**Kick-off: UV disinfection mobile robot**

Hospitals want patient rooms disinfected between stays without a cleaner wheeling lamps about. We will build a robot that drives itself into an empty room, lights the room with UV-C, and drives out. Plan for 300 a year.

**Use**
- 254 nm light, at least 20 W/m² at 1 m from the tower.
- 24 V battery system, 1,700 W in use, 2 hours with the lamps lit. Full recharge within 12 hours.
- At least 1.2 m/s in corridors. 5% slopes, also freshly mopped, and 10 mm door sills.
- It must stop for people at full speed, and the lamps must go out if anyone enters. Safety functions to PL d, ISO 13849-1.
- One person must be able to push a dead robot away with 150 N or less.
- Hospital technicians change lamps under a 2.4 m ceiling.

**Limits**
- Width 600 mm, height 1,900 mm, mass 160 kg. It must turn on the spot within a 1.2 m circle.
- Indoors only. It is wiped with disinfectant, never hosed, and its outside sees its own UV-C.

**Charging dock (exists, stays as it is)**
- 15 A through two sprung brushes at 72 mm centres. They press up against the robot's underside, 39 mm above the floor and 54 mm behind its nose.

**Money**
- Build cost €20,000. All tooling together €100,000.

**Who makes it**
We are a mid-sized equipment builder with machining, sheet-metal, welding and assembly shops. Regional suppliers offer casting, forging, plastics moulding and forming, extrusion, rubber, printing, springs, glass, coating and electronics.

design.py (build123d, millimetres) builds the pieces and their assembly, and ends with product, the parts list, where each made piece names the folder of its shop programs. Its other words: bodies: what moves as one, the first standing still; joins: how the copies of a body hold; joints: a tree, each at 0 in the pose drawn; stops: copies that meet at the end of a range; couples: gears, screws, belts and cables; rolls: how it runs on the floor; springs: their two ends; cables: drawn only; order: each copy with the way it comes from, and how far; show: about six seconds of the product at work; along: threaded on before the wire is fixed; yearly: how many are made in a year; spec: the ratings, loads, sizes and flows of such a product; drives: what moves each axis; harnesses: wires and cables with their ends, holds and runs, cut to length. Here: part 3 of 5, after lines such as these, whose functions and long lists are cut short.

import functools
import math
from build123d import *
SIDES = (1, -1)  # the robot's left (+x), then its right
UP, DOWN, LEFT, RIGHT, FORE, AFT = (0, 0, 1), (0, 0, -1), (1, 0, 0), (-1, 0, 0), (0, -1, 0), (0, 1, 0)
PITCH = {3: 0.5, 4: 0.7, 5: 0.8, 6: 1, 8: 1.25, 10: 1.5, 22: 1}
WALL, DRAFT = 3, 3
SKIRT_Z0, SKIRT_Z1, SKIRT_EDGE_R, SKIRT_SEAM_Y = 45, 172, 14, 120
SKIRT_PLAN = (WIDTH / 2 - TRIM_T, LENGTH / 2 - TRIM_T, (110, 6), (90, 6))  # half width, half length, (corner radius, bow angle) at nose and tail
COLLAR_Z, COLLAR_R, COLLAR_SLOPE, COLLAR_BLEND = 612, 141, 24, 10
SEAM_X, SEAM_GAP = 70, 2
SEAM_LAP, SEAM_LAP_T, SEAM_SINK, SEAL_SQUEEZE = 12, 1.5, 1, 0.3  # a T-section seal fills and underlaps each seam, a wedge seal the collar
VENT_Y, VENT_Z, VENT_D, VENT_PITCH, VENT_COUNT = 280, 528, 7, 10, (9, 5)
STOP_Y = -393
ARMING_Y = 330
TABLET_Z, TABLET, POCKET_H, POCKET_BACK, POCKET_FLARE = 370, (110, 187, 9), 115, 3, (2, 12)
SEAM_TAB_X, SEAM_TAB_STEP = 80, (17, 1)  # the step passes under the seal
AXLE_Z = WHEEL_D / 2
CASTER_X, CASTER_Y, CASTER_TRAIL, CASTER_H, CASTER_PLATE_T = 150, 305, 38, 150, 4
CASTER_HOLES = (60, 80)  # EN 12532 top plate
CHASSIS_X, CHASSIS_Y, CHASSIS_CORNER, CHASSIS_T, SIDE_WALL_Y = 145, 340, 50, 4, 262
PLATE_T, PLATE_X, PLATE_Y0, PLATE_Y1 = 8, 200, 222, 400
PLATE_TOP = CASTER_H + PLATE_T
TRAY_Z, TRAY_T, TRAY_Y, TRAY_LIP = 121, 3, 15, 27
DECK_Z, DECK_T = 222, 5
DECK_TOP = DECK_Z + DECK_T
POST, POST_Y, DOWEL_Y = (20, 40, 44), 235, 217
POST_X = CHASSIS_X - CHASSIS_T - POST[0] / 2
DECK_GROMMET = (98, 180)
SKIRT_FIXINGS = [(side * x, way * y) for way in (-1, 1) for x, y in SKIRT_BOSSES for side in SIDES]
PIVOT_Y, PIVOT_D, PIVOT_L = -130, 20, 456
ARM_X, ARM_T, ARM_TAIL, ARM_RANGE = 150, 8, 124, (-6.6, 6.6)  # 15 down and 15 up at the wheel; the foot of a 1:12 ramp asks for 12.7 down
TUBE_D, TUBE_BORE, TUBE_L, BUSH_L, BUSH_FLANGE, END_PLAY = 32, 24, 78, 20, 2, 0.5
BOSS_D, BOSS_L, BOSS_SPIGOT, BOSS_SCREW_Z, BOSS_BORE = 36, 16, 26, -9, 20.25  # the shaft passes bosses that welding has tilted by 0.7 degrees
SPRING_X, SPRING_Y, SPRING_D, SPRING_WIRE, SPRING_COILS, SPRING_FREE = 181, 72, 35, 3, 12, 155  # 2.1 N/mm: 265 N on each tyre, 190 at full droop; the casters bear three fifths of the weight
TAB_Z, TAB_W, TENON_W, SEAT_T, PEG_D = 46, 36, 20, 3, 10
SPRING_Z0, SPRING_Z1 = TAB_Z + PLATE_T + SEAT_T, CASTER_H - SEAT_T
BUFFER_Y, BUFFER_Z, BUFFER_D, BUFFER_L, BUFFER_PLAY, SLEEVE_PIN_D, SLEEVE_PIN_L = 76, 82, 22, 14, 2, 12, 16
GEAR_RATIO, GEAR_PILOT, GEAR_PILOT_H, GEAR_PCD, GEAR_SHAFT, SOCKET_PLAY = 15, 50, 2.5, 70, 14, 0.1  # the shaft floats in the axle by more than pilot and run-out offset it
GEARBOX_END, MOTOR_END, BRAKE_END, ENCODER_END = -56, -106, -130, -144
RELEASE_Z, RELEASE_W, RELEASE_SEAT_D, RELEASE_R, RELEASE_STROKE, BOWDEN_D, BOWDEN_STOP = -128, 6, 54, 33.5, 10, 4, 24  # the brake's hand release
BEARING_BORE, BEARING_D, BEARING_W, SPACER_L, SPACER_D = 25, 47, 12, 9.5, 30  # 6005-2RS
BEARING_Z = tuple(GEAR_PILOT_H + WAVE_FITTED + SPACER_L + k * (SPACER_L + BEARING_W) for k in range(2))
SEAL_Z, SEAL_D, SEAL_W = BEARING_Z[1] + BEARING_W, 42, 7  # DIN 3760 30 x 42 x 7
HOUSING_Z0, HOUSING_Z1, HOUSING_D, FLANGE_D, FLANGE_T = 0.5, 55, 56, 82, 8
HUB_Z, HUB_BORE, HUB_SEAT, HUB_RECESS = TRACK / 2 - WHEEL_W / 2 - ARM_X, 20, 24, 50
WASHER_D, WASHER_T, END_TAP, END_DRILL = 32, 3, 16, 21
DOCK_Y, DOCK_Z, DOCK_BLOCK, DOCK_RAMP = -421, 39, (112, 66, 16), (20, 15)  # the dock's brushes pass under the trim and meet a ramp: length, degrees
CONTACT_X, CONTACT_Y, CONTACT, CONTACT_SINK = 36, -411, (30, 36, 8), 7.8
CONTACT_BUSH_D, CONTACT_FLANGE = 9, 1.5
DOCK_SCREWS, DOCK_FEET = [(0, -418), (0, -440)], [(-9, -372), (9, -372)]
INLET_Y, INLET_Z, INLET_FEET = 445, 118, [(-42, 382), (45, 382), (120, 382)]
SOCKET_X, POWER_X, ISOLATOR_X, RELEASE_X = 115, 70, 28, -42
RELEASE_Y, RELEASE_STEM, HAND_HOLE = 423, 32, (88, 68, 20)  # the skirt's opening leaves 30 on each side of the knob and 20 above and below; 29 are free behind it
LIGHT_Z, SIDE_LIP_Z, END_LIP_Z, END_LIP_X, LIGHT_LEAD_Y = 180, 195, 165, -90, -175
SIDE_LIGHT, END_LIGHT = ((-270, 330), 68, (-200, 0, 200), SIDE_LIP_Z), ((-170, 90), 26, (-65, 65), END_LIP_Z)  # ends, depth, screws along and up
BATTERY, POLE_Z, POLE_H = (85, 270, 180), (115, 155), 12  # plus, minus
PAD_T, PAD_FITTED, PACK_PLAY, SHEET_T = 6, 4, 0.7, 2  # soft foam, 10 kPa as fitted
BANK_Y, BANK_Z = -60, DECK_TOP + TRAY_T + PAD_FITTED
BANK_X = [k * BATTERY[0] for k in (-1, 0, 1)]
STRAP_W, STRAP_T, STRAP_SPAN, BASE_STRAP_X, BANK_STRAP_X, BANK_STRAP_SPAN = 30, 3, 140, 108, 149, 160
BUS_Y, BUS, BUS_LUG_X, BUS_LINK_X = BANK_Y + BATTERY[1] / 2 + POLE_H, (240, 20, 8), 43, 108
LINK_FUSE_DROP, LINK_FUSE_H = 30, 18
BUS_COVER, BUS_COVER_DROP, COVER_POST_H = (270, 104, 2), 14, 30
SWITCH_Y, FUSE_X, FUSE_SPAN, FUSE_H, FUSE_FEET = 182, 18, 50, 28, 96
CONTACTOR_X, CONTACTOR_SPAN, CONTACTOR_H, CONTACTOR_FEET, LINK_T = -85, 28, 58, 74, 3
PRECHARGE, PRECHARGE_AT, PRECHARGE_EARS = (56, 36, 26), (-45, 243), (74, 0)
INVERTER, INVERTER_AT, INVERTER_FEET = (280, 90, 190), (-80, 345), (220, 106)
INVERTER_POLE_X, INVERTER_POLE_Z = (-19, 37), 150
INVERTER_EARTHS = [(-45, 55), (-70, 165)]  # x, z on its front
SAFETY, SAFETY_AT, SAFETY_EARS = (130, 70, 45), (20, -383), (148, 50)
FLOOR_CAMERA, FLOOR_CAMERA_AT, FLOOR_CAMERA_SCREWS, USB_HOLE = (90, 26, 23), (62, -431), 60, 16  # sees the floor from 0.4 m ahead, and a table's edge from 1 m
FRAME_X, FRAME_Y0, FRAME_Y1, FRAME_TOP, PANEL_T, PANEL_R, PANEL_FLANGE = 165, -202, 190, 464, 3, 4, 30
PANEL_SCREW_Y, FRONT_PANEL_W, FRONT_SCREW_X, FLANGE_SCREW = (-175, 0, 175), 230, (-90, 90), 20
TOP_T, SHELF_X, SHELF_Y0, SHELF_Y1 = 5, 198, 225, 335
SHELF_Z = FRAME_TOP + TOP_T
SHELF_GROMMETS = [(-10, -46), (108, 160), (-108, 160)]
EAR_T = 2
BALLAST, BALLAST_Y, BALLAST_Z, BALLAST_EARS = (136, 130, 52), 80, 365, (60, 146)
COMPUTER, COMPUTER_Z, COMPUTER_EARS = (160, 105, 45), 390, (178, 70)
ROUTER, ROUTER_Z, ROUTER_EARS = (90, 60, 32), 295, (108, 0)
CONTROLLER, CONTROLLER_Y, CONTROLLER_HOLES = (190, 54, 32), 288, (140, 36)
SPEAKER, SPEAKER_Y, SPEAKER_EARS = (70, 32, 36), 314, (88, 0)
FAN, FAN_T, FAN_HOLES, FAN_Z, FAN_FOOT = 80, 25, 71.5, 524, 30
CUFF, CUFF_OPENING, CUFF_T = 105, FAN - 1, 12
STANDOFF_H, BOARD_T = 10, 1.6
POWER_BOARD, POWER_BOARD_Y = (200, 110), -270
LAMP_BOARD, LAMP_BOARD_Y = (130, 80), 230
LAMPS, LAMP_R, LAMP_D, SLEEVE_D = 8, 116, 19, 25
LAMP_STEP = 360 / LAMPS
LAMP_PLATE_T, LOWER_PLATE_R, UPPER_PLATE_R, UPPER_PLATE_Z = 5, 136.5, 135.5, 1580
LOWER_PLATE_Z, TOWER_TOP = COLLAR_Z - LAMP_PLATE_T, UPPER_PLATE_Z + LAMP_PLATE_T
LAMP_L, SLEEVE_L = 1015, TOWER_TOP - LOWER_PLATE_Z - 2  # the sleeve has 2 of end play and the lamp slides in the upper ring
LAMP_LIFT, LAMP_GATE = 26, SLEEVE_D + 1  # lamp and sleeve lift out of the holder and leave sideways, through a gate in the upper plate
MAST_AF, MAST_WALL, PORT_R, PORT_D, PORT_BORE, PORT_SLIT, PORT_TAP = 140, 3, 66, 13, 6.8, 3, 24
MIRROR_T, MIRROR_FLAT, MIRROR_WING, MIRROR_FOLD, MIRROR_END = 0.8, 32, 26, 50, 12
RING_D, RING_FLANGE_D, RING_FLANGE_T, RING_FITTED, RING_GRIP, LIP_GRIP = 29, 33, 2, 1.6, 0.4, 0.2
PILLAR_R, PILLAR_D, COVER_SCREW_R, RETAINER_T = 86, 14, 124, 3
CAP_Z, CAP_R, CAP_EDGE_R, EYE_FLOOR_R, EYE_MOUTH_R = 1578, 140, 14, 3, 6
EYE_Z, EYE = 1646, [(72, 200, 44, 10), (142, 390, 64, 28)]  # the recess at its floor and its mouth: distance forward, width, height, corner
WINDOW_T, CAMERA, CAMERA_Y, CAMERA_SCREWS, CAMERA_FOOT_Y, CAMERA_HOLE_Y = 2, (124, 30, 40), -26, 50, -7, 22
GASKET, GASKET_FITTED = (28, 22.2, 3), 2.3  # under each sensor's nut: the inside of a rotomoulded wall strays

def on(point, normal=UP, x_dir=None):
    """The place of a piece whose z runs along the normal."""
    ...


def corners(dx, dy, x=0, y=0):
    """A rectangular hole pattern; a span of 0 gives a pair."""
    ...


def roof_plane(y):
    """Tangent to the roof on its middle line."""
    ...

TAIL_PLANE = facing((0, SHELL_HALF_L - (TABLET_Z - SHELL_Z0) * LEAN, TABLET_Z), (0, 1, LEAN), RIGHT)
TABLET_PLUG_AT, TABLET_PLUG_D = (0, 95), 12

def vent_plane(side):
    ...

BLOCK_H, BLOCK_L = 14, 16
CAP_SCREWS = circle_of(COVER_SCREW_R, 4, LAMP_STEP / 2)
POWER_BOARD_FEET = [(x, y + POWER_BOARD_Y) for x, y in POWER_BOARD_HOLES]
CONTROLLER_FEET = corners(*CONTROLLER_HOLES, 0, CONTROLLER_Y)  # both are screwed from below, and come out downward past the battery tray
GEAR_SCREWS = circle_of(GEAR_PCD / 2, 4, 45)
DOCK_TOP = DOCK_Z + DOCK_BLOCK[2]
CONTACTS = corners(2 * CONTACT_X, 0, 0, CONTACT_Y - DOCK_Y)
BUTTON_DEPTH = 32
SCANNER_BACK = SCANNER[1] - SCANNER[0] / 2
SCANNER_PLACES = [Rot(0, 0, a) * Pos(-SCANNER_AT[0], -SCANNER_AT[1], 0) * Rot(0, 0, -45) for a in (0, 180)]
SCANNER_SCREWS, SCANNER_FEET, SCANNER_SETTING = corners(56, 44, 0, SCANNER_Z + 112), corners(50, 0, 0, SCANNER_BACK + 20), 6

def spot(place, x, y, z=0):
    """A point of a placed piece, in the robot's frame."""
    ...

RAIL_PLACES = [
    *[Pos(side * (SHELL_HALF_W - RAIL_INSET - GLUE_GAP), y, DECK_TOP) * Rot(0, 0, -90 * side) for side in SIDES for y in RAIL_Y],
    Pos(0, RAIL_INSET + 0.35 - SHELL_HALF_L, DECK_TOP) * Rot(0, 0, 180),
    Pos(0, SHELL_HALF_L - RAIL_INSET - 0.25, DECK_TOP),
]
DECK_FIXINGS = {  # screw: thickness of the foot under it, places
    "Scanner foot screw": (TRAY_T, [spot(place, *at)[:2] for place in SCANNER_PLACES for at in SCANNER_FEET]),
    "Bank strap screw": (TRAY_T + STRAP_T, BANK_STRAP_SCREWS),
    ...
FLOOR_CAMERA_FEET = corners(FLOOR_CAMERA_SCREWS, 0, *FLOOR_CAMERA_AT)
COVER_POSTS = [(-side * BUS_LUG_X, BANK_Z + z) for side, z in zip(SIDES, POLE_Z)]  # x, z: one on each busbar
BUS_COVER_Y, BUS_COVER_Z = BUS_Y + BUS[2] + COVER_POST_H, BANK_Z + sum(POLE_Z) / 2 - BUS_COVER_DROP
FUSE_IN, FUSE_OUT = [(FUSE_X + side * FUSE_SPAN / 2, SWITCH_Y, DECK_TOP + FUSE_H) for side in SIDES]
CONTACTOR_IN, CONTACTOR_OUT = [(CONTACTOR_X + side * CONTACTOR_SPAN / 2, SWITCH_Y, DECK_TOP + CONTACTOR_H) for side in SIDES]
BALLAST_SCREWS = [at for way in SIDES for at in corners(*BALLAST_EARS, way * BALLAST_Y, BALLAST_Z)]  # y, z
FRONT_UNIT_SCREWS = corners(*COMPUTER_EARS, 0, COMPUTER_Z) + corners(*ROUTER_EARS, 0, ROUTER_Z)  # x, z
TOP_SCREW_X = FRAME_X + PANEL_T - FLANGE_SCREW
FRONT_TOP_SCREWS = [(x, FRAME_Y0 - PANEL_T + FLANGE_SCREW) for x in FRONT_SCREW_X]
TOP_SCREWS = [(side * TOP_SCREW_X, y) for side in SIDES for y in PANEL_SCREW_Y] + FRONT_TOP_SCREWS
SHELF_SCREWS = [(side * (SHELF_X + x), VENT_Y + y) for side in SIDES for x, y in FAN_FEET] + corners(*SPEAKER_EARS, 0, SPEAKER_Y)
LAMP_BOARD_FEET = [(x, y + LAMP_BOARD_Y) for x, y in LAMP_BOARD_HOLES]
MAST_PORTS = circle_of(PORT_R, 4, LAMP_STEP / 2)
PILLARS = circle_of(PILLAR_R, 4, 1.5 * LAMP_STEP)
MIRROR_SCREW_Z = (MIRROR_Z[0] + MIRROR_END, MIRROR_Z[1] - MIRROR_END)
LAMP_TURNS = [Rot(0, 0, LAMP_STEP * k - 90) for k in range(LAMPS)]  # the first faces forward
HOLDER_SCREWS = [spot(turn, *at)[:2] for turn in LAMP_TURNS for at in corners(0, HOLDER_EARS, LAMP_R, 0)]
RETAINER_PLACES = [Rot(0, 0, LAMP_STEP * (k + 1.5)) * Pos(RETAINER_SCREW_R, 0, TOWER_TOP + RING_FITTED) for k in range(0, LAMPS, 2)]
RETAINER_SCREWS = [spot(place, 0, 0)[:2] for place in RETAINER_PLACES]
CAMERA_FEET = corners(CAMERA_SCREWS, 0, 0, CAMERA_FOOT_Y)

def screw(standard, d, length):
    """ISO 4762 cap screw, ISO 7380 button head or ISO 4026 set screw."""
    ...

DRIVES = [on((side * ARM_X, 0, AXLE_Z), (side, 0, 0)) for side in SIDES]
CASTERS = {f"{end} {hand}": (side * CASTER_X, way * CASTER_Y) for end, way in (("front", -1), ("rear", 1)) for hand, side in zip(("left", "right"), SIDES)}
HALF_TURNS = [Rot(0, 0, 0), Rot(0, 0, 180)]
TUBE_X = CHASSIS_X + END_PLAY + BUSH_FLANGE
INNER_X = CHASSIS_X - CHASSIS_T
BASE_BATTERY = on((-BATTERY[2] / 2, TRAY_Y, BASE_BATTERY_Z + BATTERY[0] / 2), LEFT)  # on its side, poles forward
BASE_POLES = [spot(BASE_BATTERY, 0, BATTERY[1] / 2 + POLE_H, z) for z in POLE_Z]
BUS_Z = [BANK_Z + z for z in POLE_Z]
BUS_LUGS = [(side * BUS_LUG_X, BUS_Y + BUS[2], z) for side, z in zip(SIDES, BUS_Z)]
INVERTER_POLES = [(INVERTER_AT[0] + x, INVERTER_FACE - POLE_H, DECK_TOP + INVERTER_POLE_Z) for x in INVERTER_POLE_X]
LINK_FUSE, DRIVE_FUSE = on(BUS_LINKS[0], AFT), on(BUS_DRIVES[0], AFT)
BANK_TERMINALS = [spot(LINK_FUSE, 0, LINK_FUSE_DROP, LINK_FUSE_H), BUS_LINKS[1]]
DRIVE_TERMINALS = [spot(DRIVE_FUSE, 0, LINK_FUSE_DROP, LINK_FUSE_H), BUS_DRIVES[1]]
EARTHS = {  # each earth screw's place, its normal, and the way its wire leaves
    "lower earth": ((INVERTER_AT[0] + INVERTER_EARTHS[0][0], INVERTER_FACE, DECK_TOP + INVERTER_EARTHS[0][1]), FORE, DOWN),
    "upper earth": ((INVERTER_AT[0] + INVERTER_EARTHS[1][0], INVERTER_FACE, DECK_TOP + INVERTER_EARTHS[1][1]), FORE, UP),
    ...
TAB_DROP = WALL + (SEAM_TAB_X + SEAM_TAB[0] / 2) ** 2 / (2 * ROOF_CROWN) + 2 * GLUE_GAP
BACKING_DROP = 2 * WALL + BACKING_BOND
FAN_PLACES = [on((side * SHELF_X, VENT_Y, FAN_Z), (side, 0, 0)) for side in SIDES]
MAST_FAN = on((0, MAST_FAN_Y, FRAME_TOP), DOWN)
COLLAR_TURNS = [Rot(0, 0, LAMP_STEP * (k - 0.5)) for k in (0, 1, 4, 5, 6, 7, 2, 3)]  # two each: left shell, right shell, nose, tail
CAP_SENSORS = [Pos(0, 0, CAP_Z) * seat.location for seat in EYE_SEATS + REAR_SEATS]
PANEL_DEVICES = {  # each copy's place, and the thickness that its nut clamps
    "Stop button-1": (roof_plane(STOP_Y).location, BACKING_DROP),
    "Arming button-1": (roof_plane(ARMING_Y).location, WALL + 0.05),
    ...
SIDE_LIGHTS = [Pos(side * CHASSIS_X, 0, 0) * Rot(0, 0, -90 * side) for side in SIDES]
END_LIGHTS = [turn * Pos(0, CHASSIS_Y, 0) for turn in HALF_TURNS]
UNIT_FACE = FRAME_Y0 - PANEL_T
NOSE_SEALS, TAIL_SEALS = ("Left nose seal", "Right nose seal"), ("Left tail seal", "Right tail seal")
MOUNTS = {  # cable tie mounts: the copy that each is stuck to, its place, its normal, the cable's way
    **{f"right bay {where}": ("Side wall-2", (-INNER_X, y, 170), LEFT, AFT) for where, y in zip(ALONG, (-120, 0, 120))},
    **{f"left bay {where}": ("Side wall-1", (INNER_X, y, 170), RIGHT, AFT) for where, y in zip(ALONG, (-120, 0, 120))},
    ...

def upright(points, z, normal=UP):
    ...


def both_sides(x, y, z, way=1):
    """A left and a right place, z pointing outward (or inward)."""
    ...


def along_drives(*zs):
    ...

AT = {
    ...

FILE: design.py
    "Upper spring lug": [Pos(side * SPRING_X, SPRING_Y, CASTER_H) * turn for side, turn in zip(SIDES, HALF_TURNS)],
    "Side foot": [turn * Pos(0, way * (PLATE_Y0 - PLATE_T / 2), 0) for turn in HALF_TURNS for way in (-1, 1)],  # left front, left rear, right rear, right front
    "Pivot shaft": [on((0, PIVOT_Y, AXLE_Z), LEFT)],
    "Shaft set screw": upright(corners(2 * (INNER_X + BOSS_SCREW_Z), 0, 0, PIVOT_Y), AXLE_Z - PIVOT_D / 2 - 8, DOWN),
    "Caster top": upright(CASTERS.values(), 0),
    "Caster fork": upright(CASTERS.values(), 0),
    "Caster wheel": [on((x, y + CASTER_TRAIL, AXLE_Z), LEFT) for x, y in CASTERS.values()],
    "Caster bolt": upright([at for x, y in CASTERS.values() for at in corners(*CASTER_HOLES, x, y)], CASTER_H - CASTER_PLATE_T, DOWN),
    "Arm plate": [Pos(x, 0, AXLE_Z) * Plane.YZ.location for x in (ARM_X, -ARM_X - ARM_T)],
    "Arm tube": both_sides(TUBE_X, PIVOT_Y, AXLE_Z),
    "Lower spring lug": [Pos(side * SPRING_X, SPRING_Y, TAB_Z) * turn for side, turn in zip(SIDES, HALF_TURNS)],
    "Pivot bush": [on((side * x, PIVOT_Y, AXLE_Z), (side * way, 0, 0)) for side in SIDES for x, way in ((TUBE_X, 1), (TUBE_X + TUBE_L, -1))],
    "Spring seat": [on((side * SPRING_X, SPRING_Y, z), normal) for z, normal in ((TAB_Z + PLATE_T, UP), (CASTER_H, DOWN)) for side in SIDES],
    "Spring": [Pos(side * SPRING_X, SPRING_Y, SPRING_Z0) for side in SIDES],
    "Stop sleeve": both_sides(ARM_X, BUFFER_Y, BUFFER_Z, -1),
    "Stop buffer": both_sides(ARM_X - 1, BUFFER_Y, BUFFER_Z, -1),
    "Stop screw": both_sides(ARM_X - SLEEVE_PIN_L, BUFFER_Y, BUFFER_Z, -1),
    **{name: DRIVES for name in ("Gearbox", "Gearbox output", "Motor stator", "Motor rotor", "Motor brake", "Release ring", "Motor encoder", "Bearing housing", "Axle", "Wheel key")},
    "Gearbox screw": [drive * Pos(x, y, ARM_T + FLANGE_T) for drive in DRIVES for x, y in GEAR_SCREWS],
    "Bearing inner ring": along_drives(*BEARING_Z),
    "Bearing outer ring": along_drives(*BEARING_Z),
    "Outer spacer": along_drives(*[z - SPACER_L for z in BEARING_Z]),
    "Wave washer": along_drives(GEAR_PILOT_H),
    "Inner spacer": along_drives(*[z + BEARING_W for z in BEARING_Z]),
    "Lip seal": along_drives(SEAL_Z + 0.5),
    "Wheel hub": along_drives(HUB_Z),
    "Tyre": along_drives(HUB_Z),
    "End washer": along_drives(HUB_Z + HUB_SEAT) + both_sides(PIVOT_L / 2, PIVOT_Y, AXLE_Z),
    "End screw": along_drives(HUB_Z + HUB_SEAT + WASHER_T) + both_sides(PIVOT_L / 2 + WASHER_T, PIVOT_Y, AXLE_Z),
    "Dock block": [Pos(0, DOCK_Y, DOCK_Z)],
    "Dock contact": [Pos(x, CONTACT_Y, DOCK_Z + CONTACT_SINK - CONTACT[2]) for x, _ in CONTACTS],
    "Contact bush": [Pos(x, CONTACT_Y, DOCK_TOP) for x, _ in CONTACTS],
    "Contact screw": [Pos(x, CONTACT_Y, DOCK_TOP + CONTACT_FLANGE) for x, _ in CONTACTS],
    "Dock screw": upright(DOCK_SCREWS, DOCK_TOP + TRAY_T),
    "Bracket screw": upright(DOCK_FEET + INLET_FEET, CASTER_H - TRAY_T, DOWN),
    **{name: [place for copy, (place, _) in PANEL_DEVICES.items() if copy.startswith(name)] for name in (copy[:-2] for copy in PANEL_DEVICES)},
    "Release knob": [PANEL_DEVICES["Release body-1"][0]],
    "Panel nut": [place * on((0, 0, -t), DOWN) for place, t in PANEL_DEVICES.values()],
    "Sensor gasket": [place * Pos(0, 0, -WALL - GASKET_FITTED) for place in CAP_SENSORS],
    "Side LED strip": [on((side * CHASSIS_X, 0, LIGHT_Z), (side, 0, 0), AFT) for side in SIDES],
    "End LED strip": [on((0, way * CHASSIS_Y, LIGHT_Z), (0, way, 0)) for way in SIDES],
    "Lead grommet": both_sides(INNER_X, LIGHT_LEAD_Y, LIGHT_Z, -1) + [turn * on((0, CHASSIS_Y - CHASSIS_T, LIGHT_Z), FORE) for turn in HALF_TURNS],
    "Side diffuser": SIDE_LIGHTS,
    "End diffuser": END_LIGHTS,
    "Diffuser screw": [place * on((x, 2, light[3]), AFT) for places, light in ((SIDE_LIGHTS, SIDE_LIGHT), (END_LIGHTS, END_LIGHT)) for place in places for x in light[2]],
    "Board post": upright(POWER_BOARD_FEET, PLATE_TOP),
    "Post screw": upright(POWER_BOARD_FEET, CASTER_H, DOWN),
    "Standoff": upright(LAMP_BOARD_FEET, SHELF_Z),

    "Board screw": upright(POWER_BOARD_FEET, PLATE_TOP + STANDOFF_H + BOARD_T) + upright(LAMP_BOARD_FEET, SHELF_Z + STANDOFF_H + BOARD_T),
    "Power board": [Pos(0, POWER_BOARD_Y, PLATE_TOP + STANDOFF_H)],
    "Lamp board": [Pos(0, LAMP_BOARD_Y, SHELF_Z + STANDOFF_H)],
    "Motor controller": [Pos(0, CONTROLLER_Y, PLATE_TOP)],
    "Controller screw": upright(CONTROLLER_FEET, CASTER_H, DOWN),
    "Base pad": [Pos(0, TRAY_Y, TRAY_Z + TRAY_T)],
    "Battery": [BASE_BATTERY, *[Pos(x, BANK_Y, BANK_Z) for x in BANK_X]],
    "Base strap": upright(corners(0, STRAP_SPAN, 0, TRAY_Y), TRAY_Z + TRAY_T),
    "Base strap screw": upright(corners(2 * BASE_STRAP_X, STRAP_SPAN, 0, TRAY_Y), TRAY_Z + TRAY_T + STRAP_T),
    "Tray nut": upright(corners(2 * BASE_STRAP_X, STRAP_SPAN, 0, TRAY_Y), TRAY_Z, DOWN),
    "Deck": [Pos(0, 0, DECK_Z)],
    "Deck bolt": upright(corners(2 * POST_X, 2 * POST_Y), DECK_TOP),
    **{name: upright(points, DECK_TOP + t) for name, (t, points) in DECK_FIXINGS.items()},
    **{name: SCANNER_PLACES for name in ("Scanner body", "Scanner head", "Scanner bracket")},
    "Scanner screw": [place * on((x, SCANNER_BACK + TRAY_T, z), AFT) for place in SCANNER_PLACES for x, z in SCANNER_SCREWS],
    "Safety controller": [Pos(*SAFETY_AT, DECK_TOP)],
    "Floor camera": [Pos(*FLOOR_CAMERA_AT, DECK_Z)],
    "Floor camera screw": upright(FLOOR_CAMERA_FEET, DECK_TOP),
    "Battery cradle": [Pos(0, BANK_Y, DECK_TOP)],
    "Bank pad": [Pos(0, BANK_Y, DECK_TOP + TRAY_T)],
    "Bank strap": upright(corners(0, BANK_STRAP_SPAN, 0, BANK_Y), DECK_TOP + TRAY_T),
    "Busbar": [on((0, BUS_Y, z), AFT) for z in BUS_Z],
    "Busbar screw": [on((x, BUS_Y + BUS[2], z), AFT) for z in BUS_Z for x in BANK_X],
    "Cover post": [on((x, BUS_Y + BUS[2], z), AFT) for x, z in COVER_POSTS],
    "Busbar cover": [on((0, BUS_COVER_Y + BUS_COVER[2], BUS_COVER_Z), FORE)],
    "Cover screw": [on((x, BUS_COVER_Y + BUS_COVER[2], z), AFT) for x, z in COVER_POSTS],
    "Main fuse": [Pos(FUSE_X, SWITCH_Y, DECK_TOP)],
    "Lamp contactor": [Pos(CONTACTOR_X, SWITCH_Y, DECK_TOP)],
    "Precharge unit": [Pos(*PRECHARGE_AT, DECK_TOP)],
    "Fuse link": [Pos(0, SWITCH_Y, DECK_TOP)],
    "Link screw": [Pos(x, y, z + LINK_T) for x, y, z in (FUSE_OUT, CONTACTOR_IN)] + [fuse * Pos(0, 0, LINK_T) for fuse in (LINK_FUSE, DRIVE_FUSE)],
    "Link fuse": [LINK_FUSE],
    "Drive fuse": [DRIVE_FUSE],
    "Earth screw": [on(at, normal) for at, normal, _ in EARTHS.values()],
    "Inverter": [Pos(*INVERTER_AT, DECK_TOP)],
    "Terminal screw": [*[on(at, FORE) for at in BASE_POLES], *[on(at, AFT) for at in BUS_LUGS + BANK_TERMINALS], on(FUSE_IN), on(CONTACTOR_OUT),
                       *[on(at, FORE) for at in INVERTER_POLES], *[on(at, AFT) for at in DRIVE_TERMINALS]],
    "Side panel": HALF_TURNS,
    "Side panel nut": [turn * place for turn in HALF_TURNS for place in (*upright([(TOP_SCREW_X, y) for y in PANEL_SCREW_Y], FRAME_TOP - PANEL_T, DOWN),
                                                                         *[on((FRAME_X, y, z), RIGHT) for y, z in BALLAST_SCREWS])],
    "Front panel nut": upright(FRONT_TOP_SCREWS, FRAME_TOP - PANEL_T, DOWN) + [on((x, FRAME_Y0, z), AFT) for x, z in FRONT_UNIT_SCREWS],
    "Ballast": [on((side * (FRAME_X + PANEL_T), y, BALLAST_Z), (side, 0, 0), (0, side, 0)) for side in SIDES for y in (-BALLAST_Y, BALLAST_Y)],
    "Ballast screw": [turn * on((FRAME_X + PANEL_T + EAR_T, y, z), LEFT) for turn in HALF_TURNS for y, z in BALLAST_SCREWS],
    "Computer": [on((0, UNIT_FACE, COMPUTER_Z), FORE)],
    "Router": [on((0, UNIT_FACE, ROUTER_Z), FORE)],
    "Unit screw": [on((x, UNIT_FACE - EAR_T, z), FORE) for x, z in FRONT_UNIT_SCREWS],
    "Top plate": [Pos(0, 0, FRAME_TOP)],
    "Top plate screw": upright(TOP_SCREWS, SHELF_Z),
    "Grommet": upright(SHELF_GROMMETS, FRAME_TOP) + [Pos(0, CAMERA_HOLE_Y, UPPER_PLATE_Z), Pos(*DECK_GROMMET, DECK_Z)],
    "Fan bracket": [Pos(side * SHELF_X, VENT_Y, SHELF_Z) * turn for side, turn in zip(SIDES, HALF_TURNS)],
    "Fan nut": [place * on((x, y, -SHEET_T), DOWN) for place in FAN_PLACES for x, y in corners(FAN_HOLES, FAN_HOLES)],
    "Fan": [*FAN_PLACES, MAST_FAN],
    "Fan cuff": [vent_plane(side).location * Pos(0, side * (FAN_Z - VENT_Z), -WALL - CUFF_T) for side in SIDES],
    "Fan screw": [place * Pos(x, y, FAN_T) for place in (*FAN_PLACES, MAST_FAN) for x, y in corners(FAN_HOLES, FAN_HOLES)],
    "Speaker": [Pos(0, SPEAKER_Y, SHELF_Z)],
    "Shelf screw": upright(SHELF_SCREWS, SHELF_Z + SHEET_T),
    "Mast": [Pos(0, 0, SHELF_Z)],
    "Mast screw": upright(MAST_PORTS, FRAME_TOP, DOWN) + upright(MAST_PORTS, TOWER_TOP),
    "Pillar": upright(PILLARS, SHELF_Z),
    "Pillar screw": upright(PILLARS, FRAME_TOP, DOWN) + upright(PILLARS, COLLAR_Z),
    "Lower lamp plate": [Pos(0, 0, LOWER_PLATE_Z)],
    "Upper lamp plate": [Pos(0, 0, UPPER_PLATE_Z)],
    "Reflector": LAMP_TURNS,
    "Reflector screw": [turn * on((MAST_AF / 2 + MIRROR_T, 0, z), LEFT) for turn in LAMP_TURNS for z in MIRROR_SCREW_Z],
    **{name: [turn * Pos(LAMP_R, 0, LOWER_PLATE_Z) for turn in LAMP_TURNS] for name in ("Lamp", "Quartz sleeve", "Lamp holder")},
    "Sleeve ring": [turn * on((LAMP_R, 0, z), normal) for z, normal in ((LOWER_PLATE_Z, UP), (TOWER_TOP, DOWN)) for turn in LAMP_TURNS],
    "Holder screw": upright(HOLDER_SCREWS, LOWER_PLATE_Z - 5, DOWN),
    "Retainer washer": upright(RETAINER_SCREWS, TOWER_TOP),
    "Lamp retainer": RETAINER_PLACES,
    "Retainer screw": upright(RETAINER_SCREWS, TOWER_TOP + RING_FITTED + RETAINER_T),
    "Depth camera": [on((0, CAMERA_Y, EYE_Z), FORE)],
    "Camera screw": [on((x, CAMERA_Y + SHEET_T, z), AFT) for x, z in corners(CAMERA_SCREWS, 0, 0, EYE_Z)] + upright(CAMERA_FEET, TOWER_TOP + SHEET_T),
    "Cap": [Pos(0, 0, CAP_Z)],
    "Cap window": [on((0, -EYE[0][0], EYE_Z), FORE)],
    "Cap block": [Rot(0, 0, LAMP_STEP / 2 + 90 * k) * Pos(COVER_SCREW_R, 0, TOWER_TOP) * Rot(0, 0, -90) for k in range(4)],
    "Cap insert": upright(CAP_SCREWS, TOWER_TOP, DOWN),
    "Cap screw": upright(CAP_SCREWS, UPPER_PLATE_Z, DOWN),
    "Shell block": RAIL_PLACES,
    "Shell insert": [place * on((0, 0, 0), DOWN) for place in RAIL_PLACES],
    "Shell screw": [place * on((0, 0, -DECK_T), DOWN) for place in RAIL_PLACES],
    "Collar block": [turn * Pos(COVER_SCREW_R, 0, LOWER_PLATE_Z - BLOCK_H) * Rot(0, 0, -90) for turn in COLLAR_TURNS],
    "Collar insert": [turn * Pos(COVER_SCREW_R, 0, LOWER_PLATE_Z) for turn in COLLAR_TURNS],
    "Collar screw": [turn * Pos(COVER_SCREW_R, 0, COLLAR_Z) for turn in COLLAR_TURNS],
    "Seam tab": [roof_plane(y).location * turn * Pos(SEAM_TAB_X, 0, -TAB_DROP) for turn in HALF_TURNS for y in (STOP_Y, ARMING_Y)],
    "Button backing": [roof_plane(STOP_Y).location * Pos(0, 0, -BACKING_DROP)],
    "Tablet socket": [TAIL_PLANE.location],
    "Tablet plug": [TAIL_PLANE.location * Pos(*TABLET_PLUG_AT, POCKET_BACK - 12)],
    "Tablet": [TAIL_PLANE.location * Pos(0, 4 + TABLET[1] / 2, POCKET_BACK)],
    "Skirt boss": upright(SKIRT_FIXINGS, PLATE_TOP),
    "Skirt screw": upright(SKIRT_FIXINGS, SKIRT_Z1),
    "Skirt clip": [Pos(side * (SKIRT_PLAN[0] - WALL / 2), SKIRT_SEAM_Y, SKIRT_Z0) * Rot(0, -side * DRAFT, 0) for side in SIDES],
    "Tie mount": [on(point, normal, way) for _, point, normal, way in MOUNTS.values()],
    **{name: [Location()] for name in ("Dock bracket", "Inlet bracket", "Hatch liner", "Front panel", "Camera bracket", "Left shell", "Right shell", "Nose panel", "Tail panel",
                                       "Front skirt", "Rear skirt", "Front trim", "Rear trim", "Collar seal", *NOSE_SEALS, *TAIL_SEALS)},
}

# Every screw that carries no current has a locking patch on its thread.
# Terminal, contact and earth screws have a lug and a lock washer under the head, on bare metal; the head is drawn down on the face
SCREWS = {
    ("ISO4026", 6, 8): ["Shaft set screw"],
    ("ISO4762", 3, 6): ["Board screw"],
    ("ISO4762", 3, 12): ["Post screw"],
    ("ISO4762", 4, 8): ["Camera screw"],
    ("ISO4762", 4, 10): ["Holder screw", "Floor camera screw"],
    ("ISO4762", 5, 8): ["Base strap screw", "Ballast screw", "Unit screw", "Safety unit screw", "Precharge screw", "Shelf screw", "Earth screw"],
    ("ISO4762", 5, 10): ["Bracket screw", "Scanner foot screw", "Switchgear screw", "Inverter screw", "Panel screw"],
    ("ISO4762", 5, 12): ["Scanner screw", "Top plate screw", "Bank strap screw"],
    ("ISO4762", 5, 16): ["Contact screw", "Controller screw", "Dock screw", "Pillar screw"],
    ("ISO4762", 5, 25): ["Gearbox screw"],
    ("ISO4762", 6, 10): ["Terminal screw", "Cover screw"],
    ("ISO4762", 6, 12): ["Link screw"],
    ("ISO4762", 6, 16): ["Busbar screw"],
    ("ISO4762", 8, 12): ["Caster bolt"],
    ("ISO4762", 8, 16): ["End screw"],
    ("ISO4762", 8, 25): ["Stop screw", "Mast screw"],
    ("ISO4762", 10, 20): ["Deck bolt"],
    ("ISO7380", 3, 6): ["Diffuser screw", "Reflector screw"],
    ("ISO7380", 4, 12): ["Cap screw", "Collar screw"],
    ("ISO7380", 4, 30): ["Fan screw"],
    ("ISO7380", 5, 12): ["Shell screw"],
    ("ISO7380", 5, 10): ["Retainer screw"],
    ("ISO7380", 5, 20): ["Skirt screw"],
}
SCREW_SIZE = {name: size for size, names in SCREWS.items() for name in names}


def copies(name, piece=None):
    """The piece at each of its places; a screw is found by its name."""
    piece = screw(*SCREW_SIZE[name]) if piece is None else piece
    return [place * piece for place in AT[name]]


# ---------------------------------------------------------------- pieces


def every(name, *numbers):
    return [f"{name}-{k}" for k in numbers or range(1, len(AT[name]) + 1)]


def ones(names):
    return [f"{name}-1" for name in names]


def share(name, k, of=2):
    """The k-th of so many equal shares of a piece's copies."""
    count = len(AT[name]) // of
    return every(name, *range((k - 1) * count + 1, k * count + 1))


def made(material, finish, *names):
    return {name: {"folder": name.lower().replace(" ", "_"), "material": material, "finish": finish} for name in names}


def bought(what, material, finish, grams, threads=()):
    return {"bought": what, "material": material, "finish": finish, "grams": grams, **({"threads": list(threads)} if threads else {})}


def thread(d, start, way, length, male=False):
    return {"male": male, "d": d, "pitch": PITCH[d], "from": list(start), "to": list(Vector(start) + Vector(way) * length)}


WHITE, CHARCOAL, BLACK = "#f2f2ef paint", "#3c4044 paint", "black paint"
GEARMOTOR = "brushless servo gearmotor 24 V 250 W 3500 rpm with planetary gearbox 15:1, spring brake 0.6 N m with hand release, Hall sensors and 1024-line encoder with a second, isolated RS-422 read head"
CASTER = "swivel castor 125 x 32, plate 100 x 80, double ball race, 120 kg"
SCANNER_UNIT = "safety laser scanner 270 degrees, class 1M, four switched fields to 3 m, two OSSD outputs, 24 V 8 W"
RELEASE_UNIT = "button-lock pull control 22 mm with two Bowden cables and a position switch, 24 V"
BARREL = [thread(22, (0, 0, 0), DOWN, 14, male=True)]

PIECES = {
    **made("mild steel S235", BLACK, "Front plate", "Rear plate", "Side wall", "End wall", "Battery tray", "Deck post", "Pivot boss", "Upper spring lug",
           "Arm plate", "Arm tube", "Lower spring lug", "Dock bracket", "Inlet bracket", "Scanner bracket", "Deck", "Side foot"),
    **made("mild steel S235", "zinc steel", "End washer", "Stop sleeve", "Base strap", "Bank strap", "Battery cradle", "Fan bracket", "Camera bracket", "Top plate"),
    **made("stainless steel 303", "stainless steel", "Pivot shaft", "Inner spacer"),
    **made("steel C45", "blackened steel", "Axle"),
    **made("spring steel", "blackened steel", "Spring"),
    **made("phosphor bronze", "bronze", "Pivot bush"),
    **made("copper", "tin", "Busbar", "Fuse link"),
    **made("copper", "nickel", "Dock contact"),
    **made("brass C360", "brass", "Contact bush"),
    **made("aluminium 6061-T6", "aluminium", "Bearing housing", "Outer spacer", "Wheel hub", "Pillar"),
    **made("aluminium 5052-H32", "aluminium", "Side panel", "Front panel", "Lower lamp plate", "Upper lamp plate", "Lamp retainer"),
    **made("aluminium 6063-T6", "aluminium", "Mast"),
    **made("aluminium 1050-H14", "polished aluminium", "Reflector"),
    **made("acetal (POM)", "black plastic", "Spring seat", "Dock block"),
    **made("rubber NR", "dark grey rubber", "Tyre", "Stop buffer"),
    **made("silicone", "white rubber", "Sleeve ring"),
    **made("foam", "black rubber", "Base pad", "Bank pad", "Fan cuff"),
    **made("ABS", WHITE, "Left shell", "Right shell", "Nose panel", "Tail panel"),
    **made("ABS", CHARCOAL, "Front skirt", "Rear skirt"),
    **made("ABS", "light grey plastic", "Shell block", "Collar block", "Cap block", "Skirt boss", "Seam tab", "Button backing"),
    **made("PA12", WHITE, "Tablet socket"),
    **made("PA6", WHITE, "Cap"),
    **made("PA12", "#d9b730 paint", "Skirt clip"),
    **made("PC", "#f0281e plastic", "Side diffuser", "End diffuser"),
    **made("acrylic", "#4d5a5e plastic", "Cap window"),
    **made("PC", "clear", "Busbar cover"),
    **made("FR4", "green", "Power board", "Lamp board"),
    "Gearbox": bought(GEARMOTOR, "steel", "steel", 750, [thread(5, (x, y, 0), DOWN, 12) for x, y in GEAR_SCREWS]),
    "Gearbox output": bought(GEARMOTOR, "steel", "steel", 300),
    "Motor stator": bought(GEARMOTOR, "steel", BLACK, 850),
    "Motor rotor": bought(GEARMOTOR, "steel", "steel", 400),
    "Motor brake": bought(GEARMOTOR, "steel", "zinc steel", 350),
    "Release ring": bought(GEARMOTOR, "steel", "zinc steel", 35),
    "Motor encoder": bought(GEARMOTOR, "PA6", "black plastic", 30),
    "Caster top": bought(CASTER, "steel", "zinc steel", 450),
    "Caster fork": bought(CASTER, "steel", "zinc steel", 400),
    "Caster wheel": bought(CASTER, "PA6", "dark grey plastic", 400),
    "Bearing inner ring": {"bought": "BEARING 6005"},
    "Bearing outer ring": {"bought": "BEARING 6005"},
    "Lip seal": bought("shaft seal DIN 3760 A 30 x 42 x 7", "rubber NBR", "black rubber", 8),
    "Wave washer": bought("wave washer for a 47 bearing, 46.5 x 40 x 0.5, 3 high when free", "spring steel", "blackened steel", 2),
    "Wheel key": bought("parallel key DIN 6885 A 6 x 6 x 18", "steel", "steel", 5),
    "Battery": bought("lithium NMC battery pack 24 V 40 Ah with BMS protection, thermistor, CAN, 40 A fuse, and a precharging output that a wake loop turns on", "ABS", "#27405f plastic", 7000,
                      [thread(6, (0, BATTERY[1] / 2 + POLE_H, z), FORE, 14) for z in POLE_Z]),
    "Main fuse": bought("MEGA fuse 100 A 32 V in its holder", "PA6-GF30", "black plastic", 120, [thread(6, (x, y, FUSE_H), DOWN, 14) for x, y in corners(FUSE_SPAN, 0)]),
    **{name: bought(f"terminal fuse {amps} A 58 V on its busbar holder", "PA6-GF30", "red plastic", 45, [thread(6, (0, LINK_FUSE_DROP, LINK_FUSE_H), DOWN, 12)])
       for name, amps in (("Link fuse", 30), ("Drive fuse", 50))},
    "Cover post": bought("insulating hexagon spacer M6 x 30, male and female", "PA6-GF30", "black plastic", 6, [thread(6, (0, 0, 0), DOWN, BUS[2], male=True), thread(6, (0, 0, COVER_POST_H), DOWN, 10)]),
    "Lamp contactor": bought("sealed DC contactor 150 A with mirror contact, coil 24 V 4 W", "PA6-GF30", "black plastic", 430,
                             [thread(6, (x, y, CONTACTOR_H), DOWN, 14) for x, y in corners(CONTACTOR_SPAN, 0)]),
    "Precharge unit": bought("precharge unit 24 V: relay, 22 ohm 25 W resistor between two 2 A fuses, contactor output that waits for 1 V of difference, and ready contact", "aluminium", "aluminium", 90),
    "Inverter": bought("sine inverter 24 V to 230 V 2000 VA with remote-on input, soft start, 30 mA residual-current trip and two 6 A fused outlets", "aluminium", "#2f6db0 paint", 6500,
                       [thread(6, (x, -INVERTER[1] / 2 - POLE_H, INVERTER_POLE_Z), AFT, 14) for x in INVERTER_POLE_X]
                       + [thread(5, (x, -INVERTER[1] / 2, z), AFT, 10) for x, z in INVERTER_EARTHS]),
    "Ballast": bought("twin electronic ballast 230 V for two amalgam tubes, with adjustable lamp power, set to 170 W each, 24 V enable input and fault output", "aluminium", "aluminium", 1600),
    "Computer": bought("fanless computer with CAN and inertial sensor, 24 V 40 W", "aluminium", BLACK, 1300),
    "Router": bought("wireless router with three Ethernet ports, 24 V 5 W", "aluminium", "grey paint", 250),
    "Motor controller": bought("two-channel brushless motor controller 24 V 2 x 30 A with safe torque off, quick stop, separate logic supply, brake and encoder outputs and CAN", "aluminium", BLACK, 600,
                               [thread(5, (x, y, 0), UP, 10) for x, y in corners(*CONTROLLER_HOLES)]),
    "Safety controller": bought("safety controller PL d with four encoder inputs, safely limited speed, ramp-monitored stop, field switching, timers, monitored reset and contactor feedback, 24 V 5 W", "PC", "yellow plastic", 350),
    "Presence sensor": bought("passive infrared presence sensor 22 mm, all round to 8 m, NC output, 24 V 0.2 W", "PA6", "black plastic", 20, BARREL),
    "Cap sensor": bought("passive infrared presence sensor 22 mm, 180 degrees to 8 m, NC output, 24 V 0.2 W, with plug-in socket", "PA6", "#6f7d83 plastic", 20, BARREL),
    "Sensor gasket": bought("flat silicone washer 22 x 28 x 3", "silicone", "black rubber", 1),
    "Floor camera": bought("USB depth camera 87 x 58 degrees, 5 V 2 W", "ABS", "black plastic", 75, [thread(4, (x, y, 0), DOWN, 8) for x, y in corners(FLOOR_CAMERA_SCREWS, 0)]),
    "Scanner body": bought(SCANNER_UNIT, "aluminium", "yellow paint", 1000, [thread(5, (x, SCANNER_BACK, z), FORE, 12) for x, z in SCANNER_SCREWS]),
    "Scanner head": bought(SCANNER_UNIT, "PC", "black plastic", 200),
    "Depth camera": bought("USB depth camera 5 V 2 W", "ABS", "black plastic", 300, [thread(4, (x, y, 0), UP, 8) for x, y in corners(CAMERA_SCREWS, 0)]),
    "Fan": bought("fan 80 x 25, 24 V 4 W, for 12 to 30 V, with stall alarm", "PBT-GF30", "black plastic", 90),
    "Speaker": bought("enclosed speaker 8 ohm 3 W", "ABS", "black plastic", 70),
    "Tablet": bought("7 inch tablet", "glass", "black plastic", 300),
    "Tablet plug": bought("magnetic spring-pin charging connector 5 V 2 A with leads", "PA6", "black plastic", 4),
    "Stop button": bought("emergency stop switch 22 mm, two NC contacts, 24 V 3 A, with plug-in socket", "PA6", "#c9544c plastic", 45, BARREL),
    "Arming button": bought("illuminated push switch 22 mm, 24 V, with plug-in socket", "PA6", "red plastic", 25, BARREL),
    "Power button": bought("latching push switch 22 mm, 24 V 3 A", "PA6", "blue plastic", 25, BARREL),
    "Charging socket": bought("twist-lock charging socket 24 V 20 A with pilot contact", "PA6", "black plastic", 30, BARREL),
    "Battery switch": bought("key switch 22 mm, 24 V 3 A", "PA6", "black plastic", 35, BARREL),
    "Release body": bought(RELEASE_UNIT, "steel", "zinc steel", 60, BARREL),
    "Release knob": bought(RELEASE_UNIT, "PA6", "black plastic", 15),
    "Panel nut": bought("panel nut M22 x 1", "PA6", "black plastic", 3, [thread(22, (0, 0, 0), UP, 5)]),
    "Side LED strip": bought("self-adhesive LED strip 500 mm, 24 V 5 W", "PC", "red plastic", 15),
    "End LED strip": bought("self-adhesive LED strip 160 mm, 24 V 1.6 W", "PC", "red plastic", 5),
    "Lamp": bought(f"UV-C lamp 254 nm 180 W, {LAMP_D} x {LAMP_L}, G10q, with its amalgam pellet in the cool base, for a sleeve in air", "glass", "#d5fbff paint", 170),
    "Quartz sleeve": bought(f"quartz glass tube {SLEEVE_D} x 1.5 x {SLEEVE_L}", "glass", "clear", 240),
    "Lamp holder": bought("ceramic lamp holder G10q 600 V with PTFE leads", "ceramic", "white paint", 45),
    "Front trim": bought("self-adhesive U-section edge trim for 3 mm, cut to 1630", "rubber EPDM", "#9a9c9e rubber", 84),
    "Rear trim": bought("self-adhesive U-section edge trim for 3 mm, cut to 1140", "rubber EPDM", "#9a9c9e rubber", 59),
    **{name: bought(f"self-adhesive T-section seal {SEAM_LAP} wide for a {SEAM_GAP} gap, cut to {length}", "silicone", "#8d9092 rubber", 15)
       for names, length in ((NOSE_SEALS, 580), (TAIL_SEALS, 700)) for name in names},
    "Collar seal": bought("self-adhesive wedge seal 5 high, cut to 865", "silicone", "white rubber", 13),
    "Grommet": bought("open grommet for a 30 hole in 5 mm", "rubber EPDM", "black rubber", 4),
    "Lead grommet": bought("push-in cable grommet for a 9 hole", "rubber EPDM", "black rubber", 0.3),
    "Hatch liner": bought("self-adhesive grommet edging for 5 mm, cut to 490", "rubber EPDM", "black rubber", 9),
    "Board post": bought("hexagon spacer M3 x 10, tapped through", "brass", "brass", 2, [thread(3, (0, 0, 0), UP, STANDOFF_H)]),
    "Tie mount": bought("self-adhesive cable tie mount 19 x 19", "PA6", "white plastic", 1),
    "Standoff": bought("hexagon spacer M3 x 10, male and female", "brass", "brass", 2, [thread(3, (0, 0, 0), DOWN, 6, male=True), thread(3, (0, 0, STANDOFF_H), DOWN, 7)]),
    "Dowel": {"bought": "ISO2338 6x16"},
    "Retainer washer": {"bought": "ISO7089 M6"},
    **{name: {"bought": "CLINCH M5"} for name in ("Tray nut", "Side panel nut", "Front panel nut")},
    "Fan nut": {"bought": "CLINCH M4"},
    **{name: {"bought": "INSERT M4x8"} for name in ("Cap insert", "Collar insert")},
    "Shell insert": {"bought": "INSERT M5x8"},
    **{name: {"bought": f"{standard} M{d}x{length}"} for name, (standard, d, length) in SCREW_SIZE.items()},
}

# ---------------------------------------------------------------- what moves

HANDS = [(1, "left", 1), (2, "right", -1)]  # copy number, name, side
COVERS = [("Left shell-1", LEFT), ("Right shell-1", RIGHT), ("Nose panel-1", FORE), ("Tail panel-1", AFT)]
SKIRTS = [("Front skirt-1", "Front trim-1", FORE), ("Rear skirt-1", "Rear trim-1", AFT)]


def of_side(k, *names):
    return [copy for name in names for copy in share(name, k)]


BODIES = {"frame": ["Front plate-1"], "release knob": ["Release knob-1"]}
JOINTS = [{"name": "brake release", "type": "slide", "on": "frame", "moves": "release knob", "at": [RELEASE_X, RELEASE_Y, INLET_Z], "axis": AFT, "range": [0, RELEASE_STROKE],
           "holds_by": ["Release body-1", "Release knob-1"]}]
BOWDEN_X, BOWDEN_Z, RELEASE_RATIO = ARM_X + RELEASE_Z + RELEASE_W / 2, AXLE_Z + RELEASE_R, math.degrees(1 / RELEASE_R)
for k, hand, side in HANDS:
    BODIES[f"{hand} arm"] = [f"Spring seat-{k}", *of_side(k, "Arm plate", "Arm tube", "Lower spring lug", "Pivot bush", "Stop sleeve", "Stop buffer", "Stop screw", "Gearbox",
                                                        "Motor stator", "Motor brake", "Motor encoder", "Bearing housing", "Gearbox screw", "Bearing outer ring", "Outer spacer", "Wave washer", "Lip seal")]
    BODIES[f"{hand} wheel"] = [f"End washer-{k}", f"End screw-{k}", *of_side(k, "Axle", "Gearbox output", "Bearing inner ring", "Inner spacer", "Wheel key", "Wheel hub", "Tyre")]
    BODIES[f"{hand} rotor"] = [f"Motor rotor-{k}"]
    BODIES[f"{hand} release ring"] = [f"Release ring-{k}"]
    JOINTS += [
        {"name": f"{hand} suspension", "type": "hinge", "on": "frame", "moves": f"{hand} arm", "at": [side * (TUBE_X + TUBE_L / 2), PIVOT_Y, AXLE_Z], "axis": LEFT, "range": ARM_RANGE},
        {"name": f"{hand} wheel", "type": "hinge", "on": f"{hand} arm", "moves": f"{hand} wheel", "at": [side * (ARM_X + BEARING_Z[1]), 0, AXLE_Z], "axis": LEFT},
        {"name": f"{hand} rotor", "type": "hinge", "on": f"{hand} arm", "moves": f"{hand} rotor", "at": [side * (ARM_X + GEARBOX_END - 25), 0, AXLE_Z], "axis": LEFT},
        {"name": f"{hand} release", "type": "hinge", "on": f"{hand} arm", "moves": f"{hand} release ring", "at": [side * BOWDEN_X, 0, AXLE_Z], "axis": RIGHT,
         "range": [0, RELEASE_STROKE * RELEASE_RATIO]},
    ]
for k, (name, (x, y)) in enumerate(CASTERS.items(), 1):
    BODIES[f"{name} fork"], BODIES[f"{name} caster"] = [f"Caster fork-{k}"], [f"Caster wheel-{k}"]
    JOINTS += [
        {"name": f"{name} swivel", "type": "hinge", "on": "frame", "moves": f"{name} fork", "at": [x, y, 133], "axis": UP},
        {"name": f"{name} caster", "type": "hinge", "on": f"{name} fork", "moves": f"{name} caster", "at": [x, y + CASTER_TRAIL, AXLE_Z], "axis": LEFT},
    ]

STOPS = [{"joint": f"{hand} suspension", "at": at, "between": [f"Stop buffer-{k}", f"Side wall-{k}"]} for k, hand, _ in HANDS for at in ARM_RANGE]
STOPS += [{"joint": "brake release", "at": at, "between": ["Release knob-1", "Release body-1"]} for at in (0, RELEASE_STROKE)]
SPRINGS = [{"copy": f"Spring-{k}", "from": [f"{hand} arm", [side * SPRING_X, SPRING_Y, SPRING_Z0]], "to": ["frame", [side * SPRING_X, SPRING_Y, SPRING_Z1]]} for k, hand, side in HANDS]
COUPLES = [{"follows": f"{hand} rotor", "drive": f"{hand} wheel", "ratio": GEAR_RATIO, "between": [f"Motor rotor-{k}", f"Gearbox output-{k}"], "unit": True} for k, hand, _ in HANDS]
COUPLES += [{"follows": f"{hand} release", "drive": "brake release", "ratio": RELEASE_RATIO, "cable": True} for k, hand, _ in HANDS]
BOWDEN_CABLES = [{"d": BOWDEN_D, "finish": "black plastic", "through": [
    [f"{hand} release ring", [side * BOWDEN_X, 3, BOWDEN_Z], AFT],
    [f"{hand} arm", [side * BOWDEN_X, BOWDEN_STOP + 3, BOWDEN_Z], AFT],
    ["frame", [side * BOWDEN_D, 150, BOWDEN_Z - 6], AFT],
    ["frame", [RELEASE_X / 2 + side * BOWDEN_D / 2, CASTER_Y, INLET_Z - 4], (-0.3, 1, 0.1)],
    ["release knob", [RELEASE_X + side * BOWDEN_D / 2, RELEASE_Y - BUTTON_DEPTH, INLET_Z], AFT]]} for _, hand, side in HANDS]


# ---------------------------------------------------------------- joins


def to_one(parts, host, how):
    return [[part, host, how] for part in parts]


def in_pairs(parts, hosts, how):
    return [[part, host, how] for part, host in zip(parts, hosts)]

JOINS = [  # welds are MAG fillets; plastics are bonded with methacrylate; pads, LED strips, seals and mounts are self-adhesive
    *in_pairs(every("End wall"), ["Rear plate-1", "Front plate-1"], "weld"),
    *in_pairs(every("Side foot"), ["Front plate-1", "Rear plate-1", "Rear plate-1", "Front plate-1"], "weld"),
    *in_pairs(every("Dowel"), every("Deck post", 1, 4), "press"),
    *in_pairs(every("Spring seat"), every("Lower spring lug") + every("Upper spring lug"), "press"),
    *in_pairs(every("Stop buffer"), every("Stop sleeve"), "glue"),
    *in_pairs(every("Lip seal"), every("Bearing housing"), "press"),
    *in_pairs(every("Tyre"), every("Wheel hub"), "overmould"),
    *in_pairs(every("Side LED strip") + every("End LED strip"), every("Side wall") + every("End wall"), "glue"),
    *in_pairs(every("Lead grommet"), every("Side wall") + every("End wall"), "press"),
    *in_pairs(every("Tie mount"), [host for host, *_ in MOUNTS.values()], "glue"),
    *in_pairs(every("Shell insert") + every("Collar insert"), every("Shell block") + every("Collar block"), "press"),  # knurled and set in hot
    *in_pairs(every("Shell block"), [COVERS[k][0] for k in (0, 0, 1, 1, 2, 3)], "glue"),
    *in_pairs(every("Collar block"), [cover for cover, _ in COVERS for _ in range(2)], "glue"),
    *to_one(every("Front panel nut"), "Front panel-1", "press"),
    *in_pairs(every("Cap insert"), every("Cap block"), "press"),
    *to_one(every("Cap block"), "Cap-1", "glue"),
    *to_one(every("Skirt clip"), "Front skirt-1", "glue"),
    *to_one(every("Tray nut"), "Battery tray-1", "press"),
    *in_pairs(every("End screw", 1, 2), every("Axle"), "glue"),  # thread locker, which a key undoes
    *in_pairs(every("Sleeve ring"), 2 * every("Quartz sleeve"), "press"),
    *in_pairs(every("Lamp"), every("Lamp holder"), "press"),  # the holder's sprung contacts grip the pins
    ["Hatch liner-1", "Deck-1", "glue"],
    ["Collar seal-1", "Lower lamp plate-1", "glue"],
    *to_one(ones(NOSE_SEALS), "Nose panel-1", "glue"),
    *to_one(ones(TAIL_SEALS), "Tail panel-1", "glue"),
    ["Button backing-1", "Nose panel-1", "glue"],
    ["Base pad-1", "Battery tray-1", "glue"],
    ["Bank pad-1", "Battery cradle-1", "glue"],
    ["Cap window-1", "Cap-1", "glue"],
    ["Tablet socket-1", "Tail panel-1", "glue"],
    ["Tablet plug-1", "Tablet socket-1", "glue"],
    ["Tablet-1", "Tablet socket-1", "rests"],
]
for k, (skirt, trim, _) in enumerate(SKIRTS, 1):
    JOINS += to_one([*share("Skirt boss", k), trim], skirt, "glue")
for k, _, _ in HANDS:
    JOINS += to_one(["Front plate-1", "Rear plate-1", "Battery tray-1", *every("End wall"), *of_side(k, "Deck post", "Pivot boss", "Upper spring lug", "Side foot")], f"Side wall-{k}", "weld")
    JOINS += to_one(of_side(k, "Arm tube", "Lower spring lug"), f"Arm plate-{k}", "weld")
    JOINS += to_one(share("Pivot bush", k), f"Arm tube-{k}", "press")
    JOINS += to_one(share("Bearing inner ring", k), f"Axle-{k}", "press")
    JOINS += to_one(share("Side panel nut", k), f"Side panel-{k}", "press")
    JOINS += to_one(share("Fan nut", k), f"Fan bracket-{k}", "press")
    JOINS += to_one(of_side(k, "Seam tab", "Fan cuff"), COVERS[k - 1][0], "glue")


# ---------------------------------------------------------------- order of assembly


def put(parts, way=None, travel=40):
    return {"put": [parts] if isinstance(parts, str) else parts, **({"from": list(way), "travel": travel} if way else {})}


def fit(parts, travel=30, sense=1):
    """Steps for copies that come in along their own axis, one step for each direction."""
    steps = {}
    for part in every(parts) if isinstance(parts, str) else parts:
        name, _, number = part.rpartition("-")
        way = tuple(round(sense * v, 4) + 0.0 for v in AT[name][int(number) - 1].z_axis.direction)
        steps.setdefault(way, []).append(part)
    return [put(parts, way, travel) for way, parts in steps.items()]


def from_beside(parts, lift, way):
    """Screws under an overhang come in from the side, and then along their axis."""
    return {"put": parts, "path": [[0, 0, lift], list(Vector(way).normalized() * 80)]}


def aside(name, steps, way, travel):
    """A sub-assembly that is built on the bench, and then put in."""
    return [{"group": name, "steps": steps}, put(f"@{name}", way, travel)]


def mounts_on(*hosts):
    return fit([f"Tie mount-{k}" for k, (host, *_) in enumerate(MOUNTS.values(), 1) if host in hosts], 12)


def drive_steps(k, hand, side):
    out, inward = (side, 0, 0), (-side, 0, 0)
    inner, outer, sleeves, spacers = (share(name, k) for name in ("Bearing inner ring", "Bearing outer ring", "Inner spacer", "Outer spacer"))
    axle = [put(f"Axle-{k}"), put([inner[0], outer[0]], out, 80), put(sleeves[0], out, 70), put(spacers[1], out, 70), put([inner[1], outer[1]], out, 60)]
    wheel = [put(f"Wheel hub-{k}"), put(f"Tyre-{k}", out)]  # the tyre is vulcanised onto the hub in its mould
    arm = [
        put(f"Arm plate-{k}"), put(f"Arm tube-{k}", out), put(f"Lower spring lug-{k}", out), *fit(share("Pivot bush", k), sense=-1), put(f"Spring seat-{k}", UP, 15),
        put(f"Bearing housing-{k}", out), put(f"@{hand} axle", inward, 100), put(spacers[0], inward), put(f"Wave washer-{k}", inward),
        put(of_side(k, "Gearbox", "Gearbox output", "Motor stator", "Motor rotor", "Motor brake", "Release ring", "Motor encoder"), inward), *fit(share("Gearbox screw", k), 60),
        put(sleeves[1], out), put(f"Lip seal-{k}", out), put(f"Wheel key-{k}", UP, 15), put(f"@{hand} tyred wheel", out), put(f"End washer-{k}", out), put(f"End screw-{k}", out),
    ]
    return [
        {"group": f"{hand} axle", "steps": axle}, {"group": f"{hand} tyred wheel", "steps": wheel}, *aside(f"{hand} drive", arm, out, 260),
        put(f"End washer-{k + 2}", out), put(f"End screw-{k + 2}", out), put(f"Spring-{k}", AFT, 45),  # the spring is set in slack while the arm hangs, and the arm is then raised to its stop
        *aside(f"{hand} stop", [put(f"Stop sleeve-{k}"), put(f"Stop buffer-{k}", inward)], inward, 30), put(f"Stop screw-{k}", inward),
    ]


def cover_steps(k, blocks, extras=()):
    """A white cover gets its blocks and buttons on the bench, slides on, and is screwed from under the deck and through the lamp plate."""
    cover, way = COVERS[k - 1]
    inward = tuple(-v for v in way)
    bench = [put(cover), put(every("Shell block", *blocks), inward), *fit(every("Shell insert", *blocks), 12),
             put(share("Collar block", k, 4), inward, 30), *fit(share("Collar insert", k, 4), 12), *extras]
    return [*aside(cover[:-2].lower(), bench, way, 300), from_beside(every("Shell screw", *blocks), -18, way), *fit(share("Collar screw", k, 4), 15)]


def device_steps(copy, *moving, gasket=()):
    """A panel device goes in from the front, and its nut from behind."""
    return [*fit([copy, *moving], 45), *fit(list(gasket), 32, -1), *fit([f"Panel nut-{list(PANEL_DEVICES).index(copy) + 1}"], 32)]


def lamp_steps(k, turn):
    """A lamp gets its sleeve and upper ring on the bench, comes in through its gate, and is lowered into the holder."""
    bench = [put(f"Quartz sleeve-{k}"), put(f"Sleeve ring-{LAMPS + k}", UP), put(f"Lamp-{k}", UP, LAMP_L + 10)]
    return [{"group": f"lamp {k}", "steps": bench}, {"put": [f"@lamp {k}"], "path": [[0, 0, LAMP_LIFT], list(spot(turn, 60, 0))]}]


ORDER = [
    # chassis
    put("Battery tray-1"), *fit("Tray nut"), put("Side wall-1", LEFT), put("Side wall-2", RIGHT), put(["Front plate-1", "Rear plate-1"], DOWN, 130),
    put(share("Side foot", 1), LEFT), put(share("Side foot", 2), RIGHT),
    *fit("Pivot boss", sense=-1), put("Upper spring lug-1", LEFT), put("Upper spring lug-2", RIGHT), put(every("Deck post"), UP, 60), put(every("End wall"), UP, 80),
    *fit("Dowel"), *fit(every("Spring seat", 3, 4), 15), put("Pivot shaft-1", LEFT, 480), *fit("Shaft set screw", 15),
    *[put([f"Caster top-{k}", f"Caster fork-{k}", f"Caster wheel-{k}"], DOWN) for k in range(1, 5)],
    *[from_beside([bolt for k in range(first, 9, 2) for bolt in share("Caster bolt", k, 8)], -16, way) for first, way in ((1, RIGHT), (2, LEFT))],
    *[step for hand in HANDS for step in drive_steps(*hand)],
    # base electrics
    *aside("dock", [put("Dock block-1"), put(every("Dock contact"), DOWN), *fit("Contact bush"), *fit("Contact screw"), put("Dock bracket-1", UP), *fit("Dock screw")], DOWN, 30),
    *aside("inlet", [put("Inlet bracket-1"), *device_steps("Charging socket-1"), *device_steps("Power button-1"), *device_steps("Battery switch-1"),
                     *device_steps("Release body-1", "Release knob-1")], DOWN, 30), *fit("Bracket screw", 12),
    *fit("Side LED strip"), *fit("End LED strip"), put("Side diffuser-1", LEFT), put("Side diffuser-2", RIGHT), put("End diffuser-1", AFT), put("End diffuser-2", FORE),
    *fit("Diffuser screw"), *fit("Lead grommet", 12), *mounts_on("Side wall-1", "Side wall-2", "Front plate-1", "Rear plate-1", "Battery tray-1"),
    put("Base pad-1", UP, 110), *aside("base battery", [put("Battery-1"), *fit(every("Terminal screw", 1, 2))], UP, 110), put(every("Base strap"), UP, 110), *fit("Base strap screw"),
    *aside("power board", [put("Power board-1"), put(every("Board post"), DOWN), *fit(every("Board screw")[:6])], UP, 70), *fit("Post screw"),
    {"put": ["Motor controller-1"], "path": [[0, -100, 0], [0, 0, -200]]}, *fit("Controller screw"),
    # deck
    *aside("deck", [put("Deck-1"), *device_steps("Presence sensor-1"), *device_steps("Presence sensor-2"), put("Floor camera-1", DOWN), *fit("Floor camera screw"), put("Grommet-5", UP),
                    *mounts_on("Deck-1")], UP, 40),
    *fit("Deck bolt"), put("Hatch liner-1", UP),
    *[step for k in (1, 2) for step in aside(f"scanner {k}", [put(of_side(k, "Scanner body", "Scanner head")), put(f"Scanner bracket-{k}", UP, 110), *fit(share("Scanner screw", k))], UP, 70)],
    *fit("Scanner foot screw", 15),
    *[step for k, (skirt, trim, way) in enumerate(SKIRTS, 1) for step in aside(skirt[:-2].lower(), [put(skirt), put(share("Skirt boss", k), DOWN, 130), put(trim, DOWN, 20)], way, 600)],
    *fit("Skirt screw", 22), *fit("Skirt clip", 32, -1), *fit("Safety controller"), *fit("Safety unit screw"),
    put("Battery cradle-1", UP), put("Bank pad-1", UP), *[put(copy, UP, 200) for copy in every("Battery", 2, 3, 4)], put(every("Bank strap"), UP, 200), *fit("Bank strap screw"),
    *fit("Busbar"), *fit("Busbar screw"), put(["Main fuse-1", "Lamp contactor-1", "Precharge unit-1"], UP), *fit("Switchgear screw"), *fit("Precharge screw"), put("Fuse link-1", UP),
    *fit("Link fuse"), *fit("Drive fuse"), *fit("Link screw"), *fit(every("Terminal screw", 3, 7)), *fit(every("Terminal screw", 11, 12)),
    # upper frame
    *[step for k, hand, _ in HANDS for step in aside(f"{hand} panel", [put(f"Side panel-{k}"), *fit(share("Side panel nut", k), 10), *mounts_on(f"Side panel-{k}")], UP, 250)],
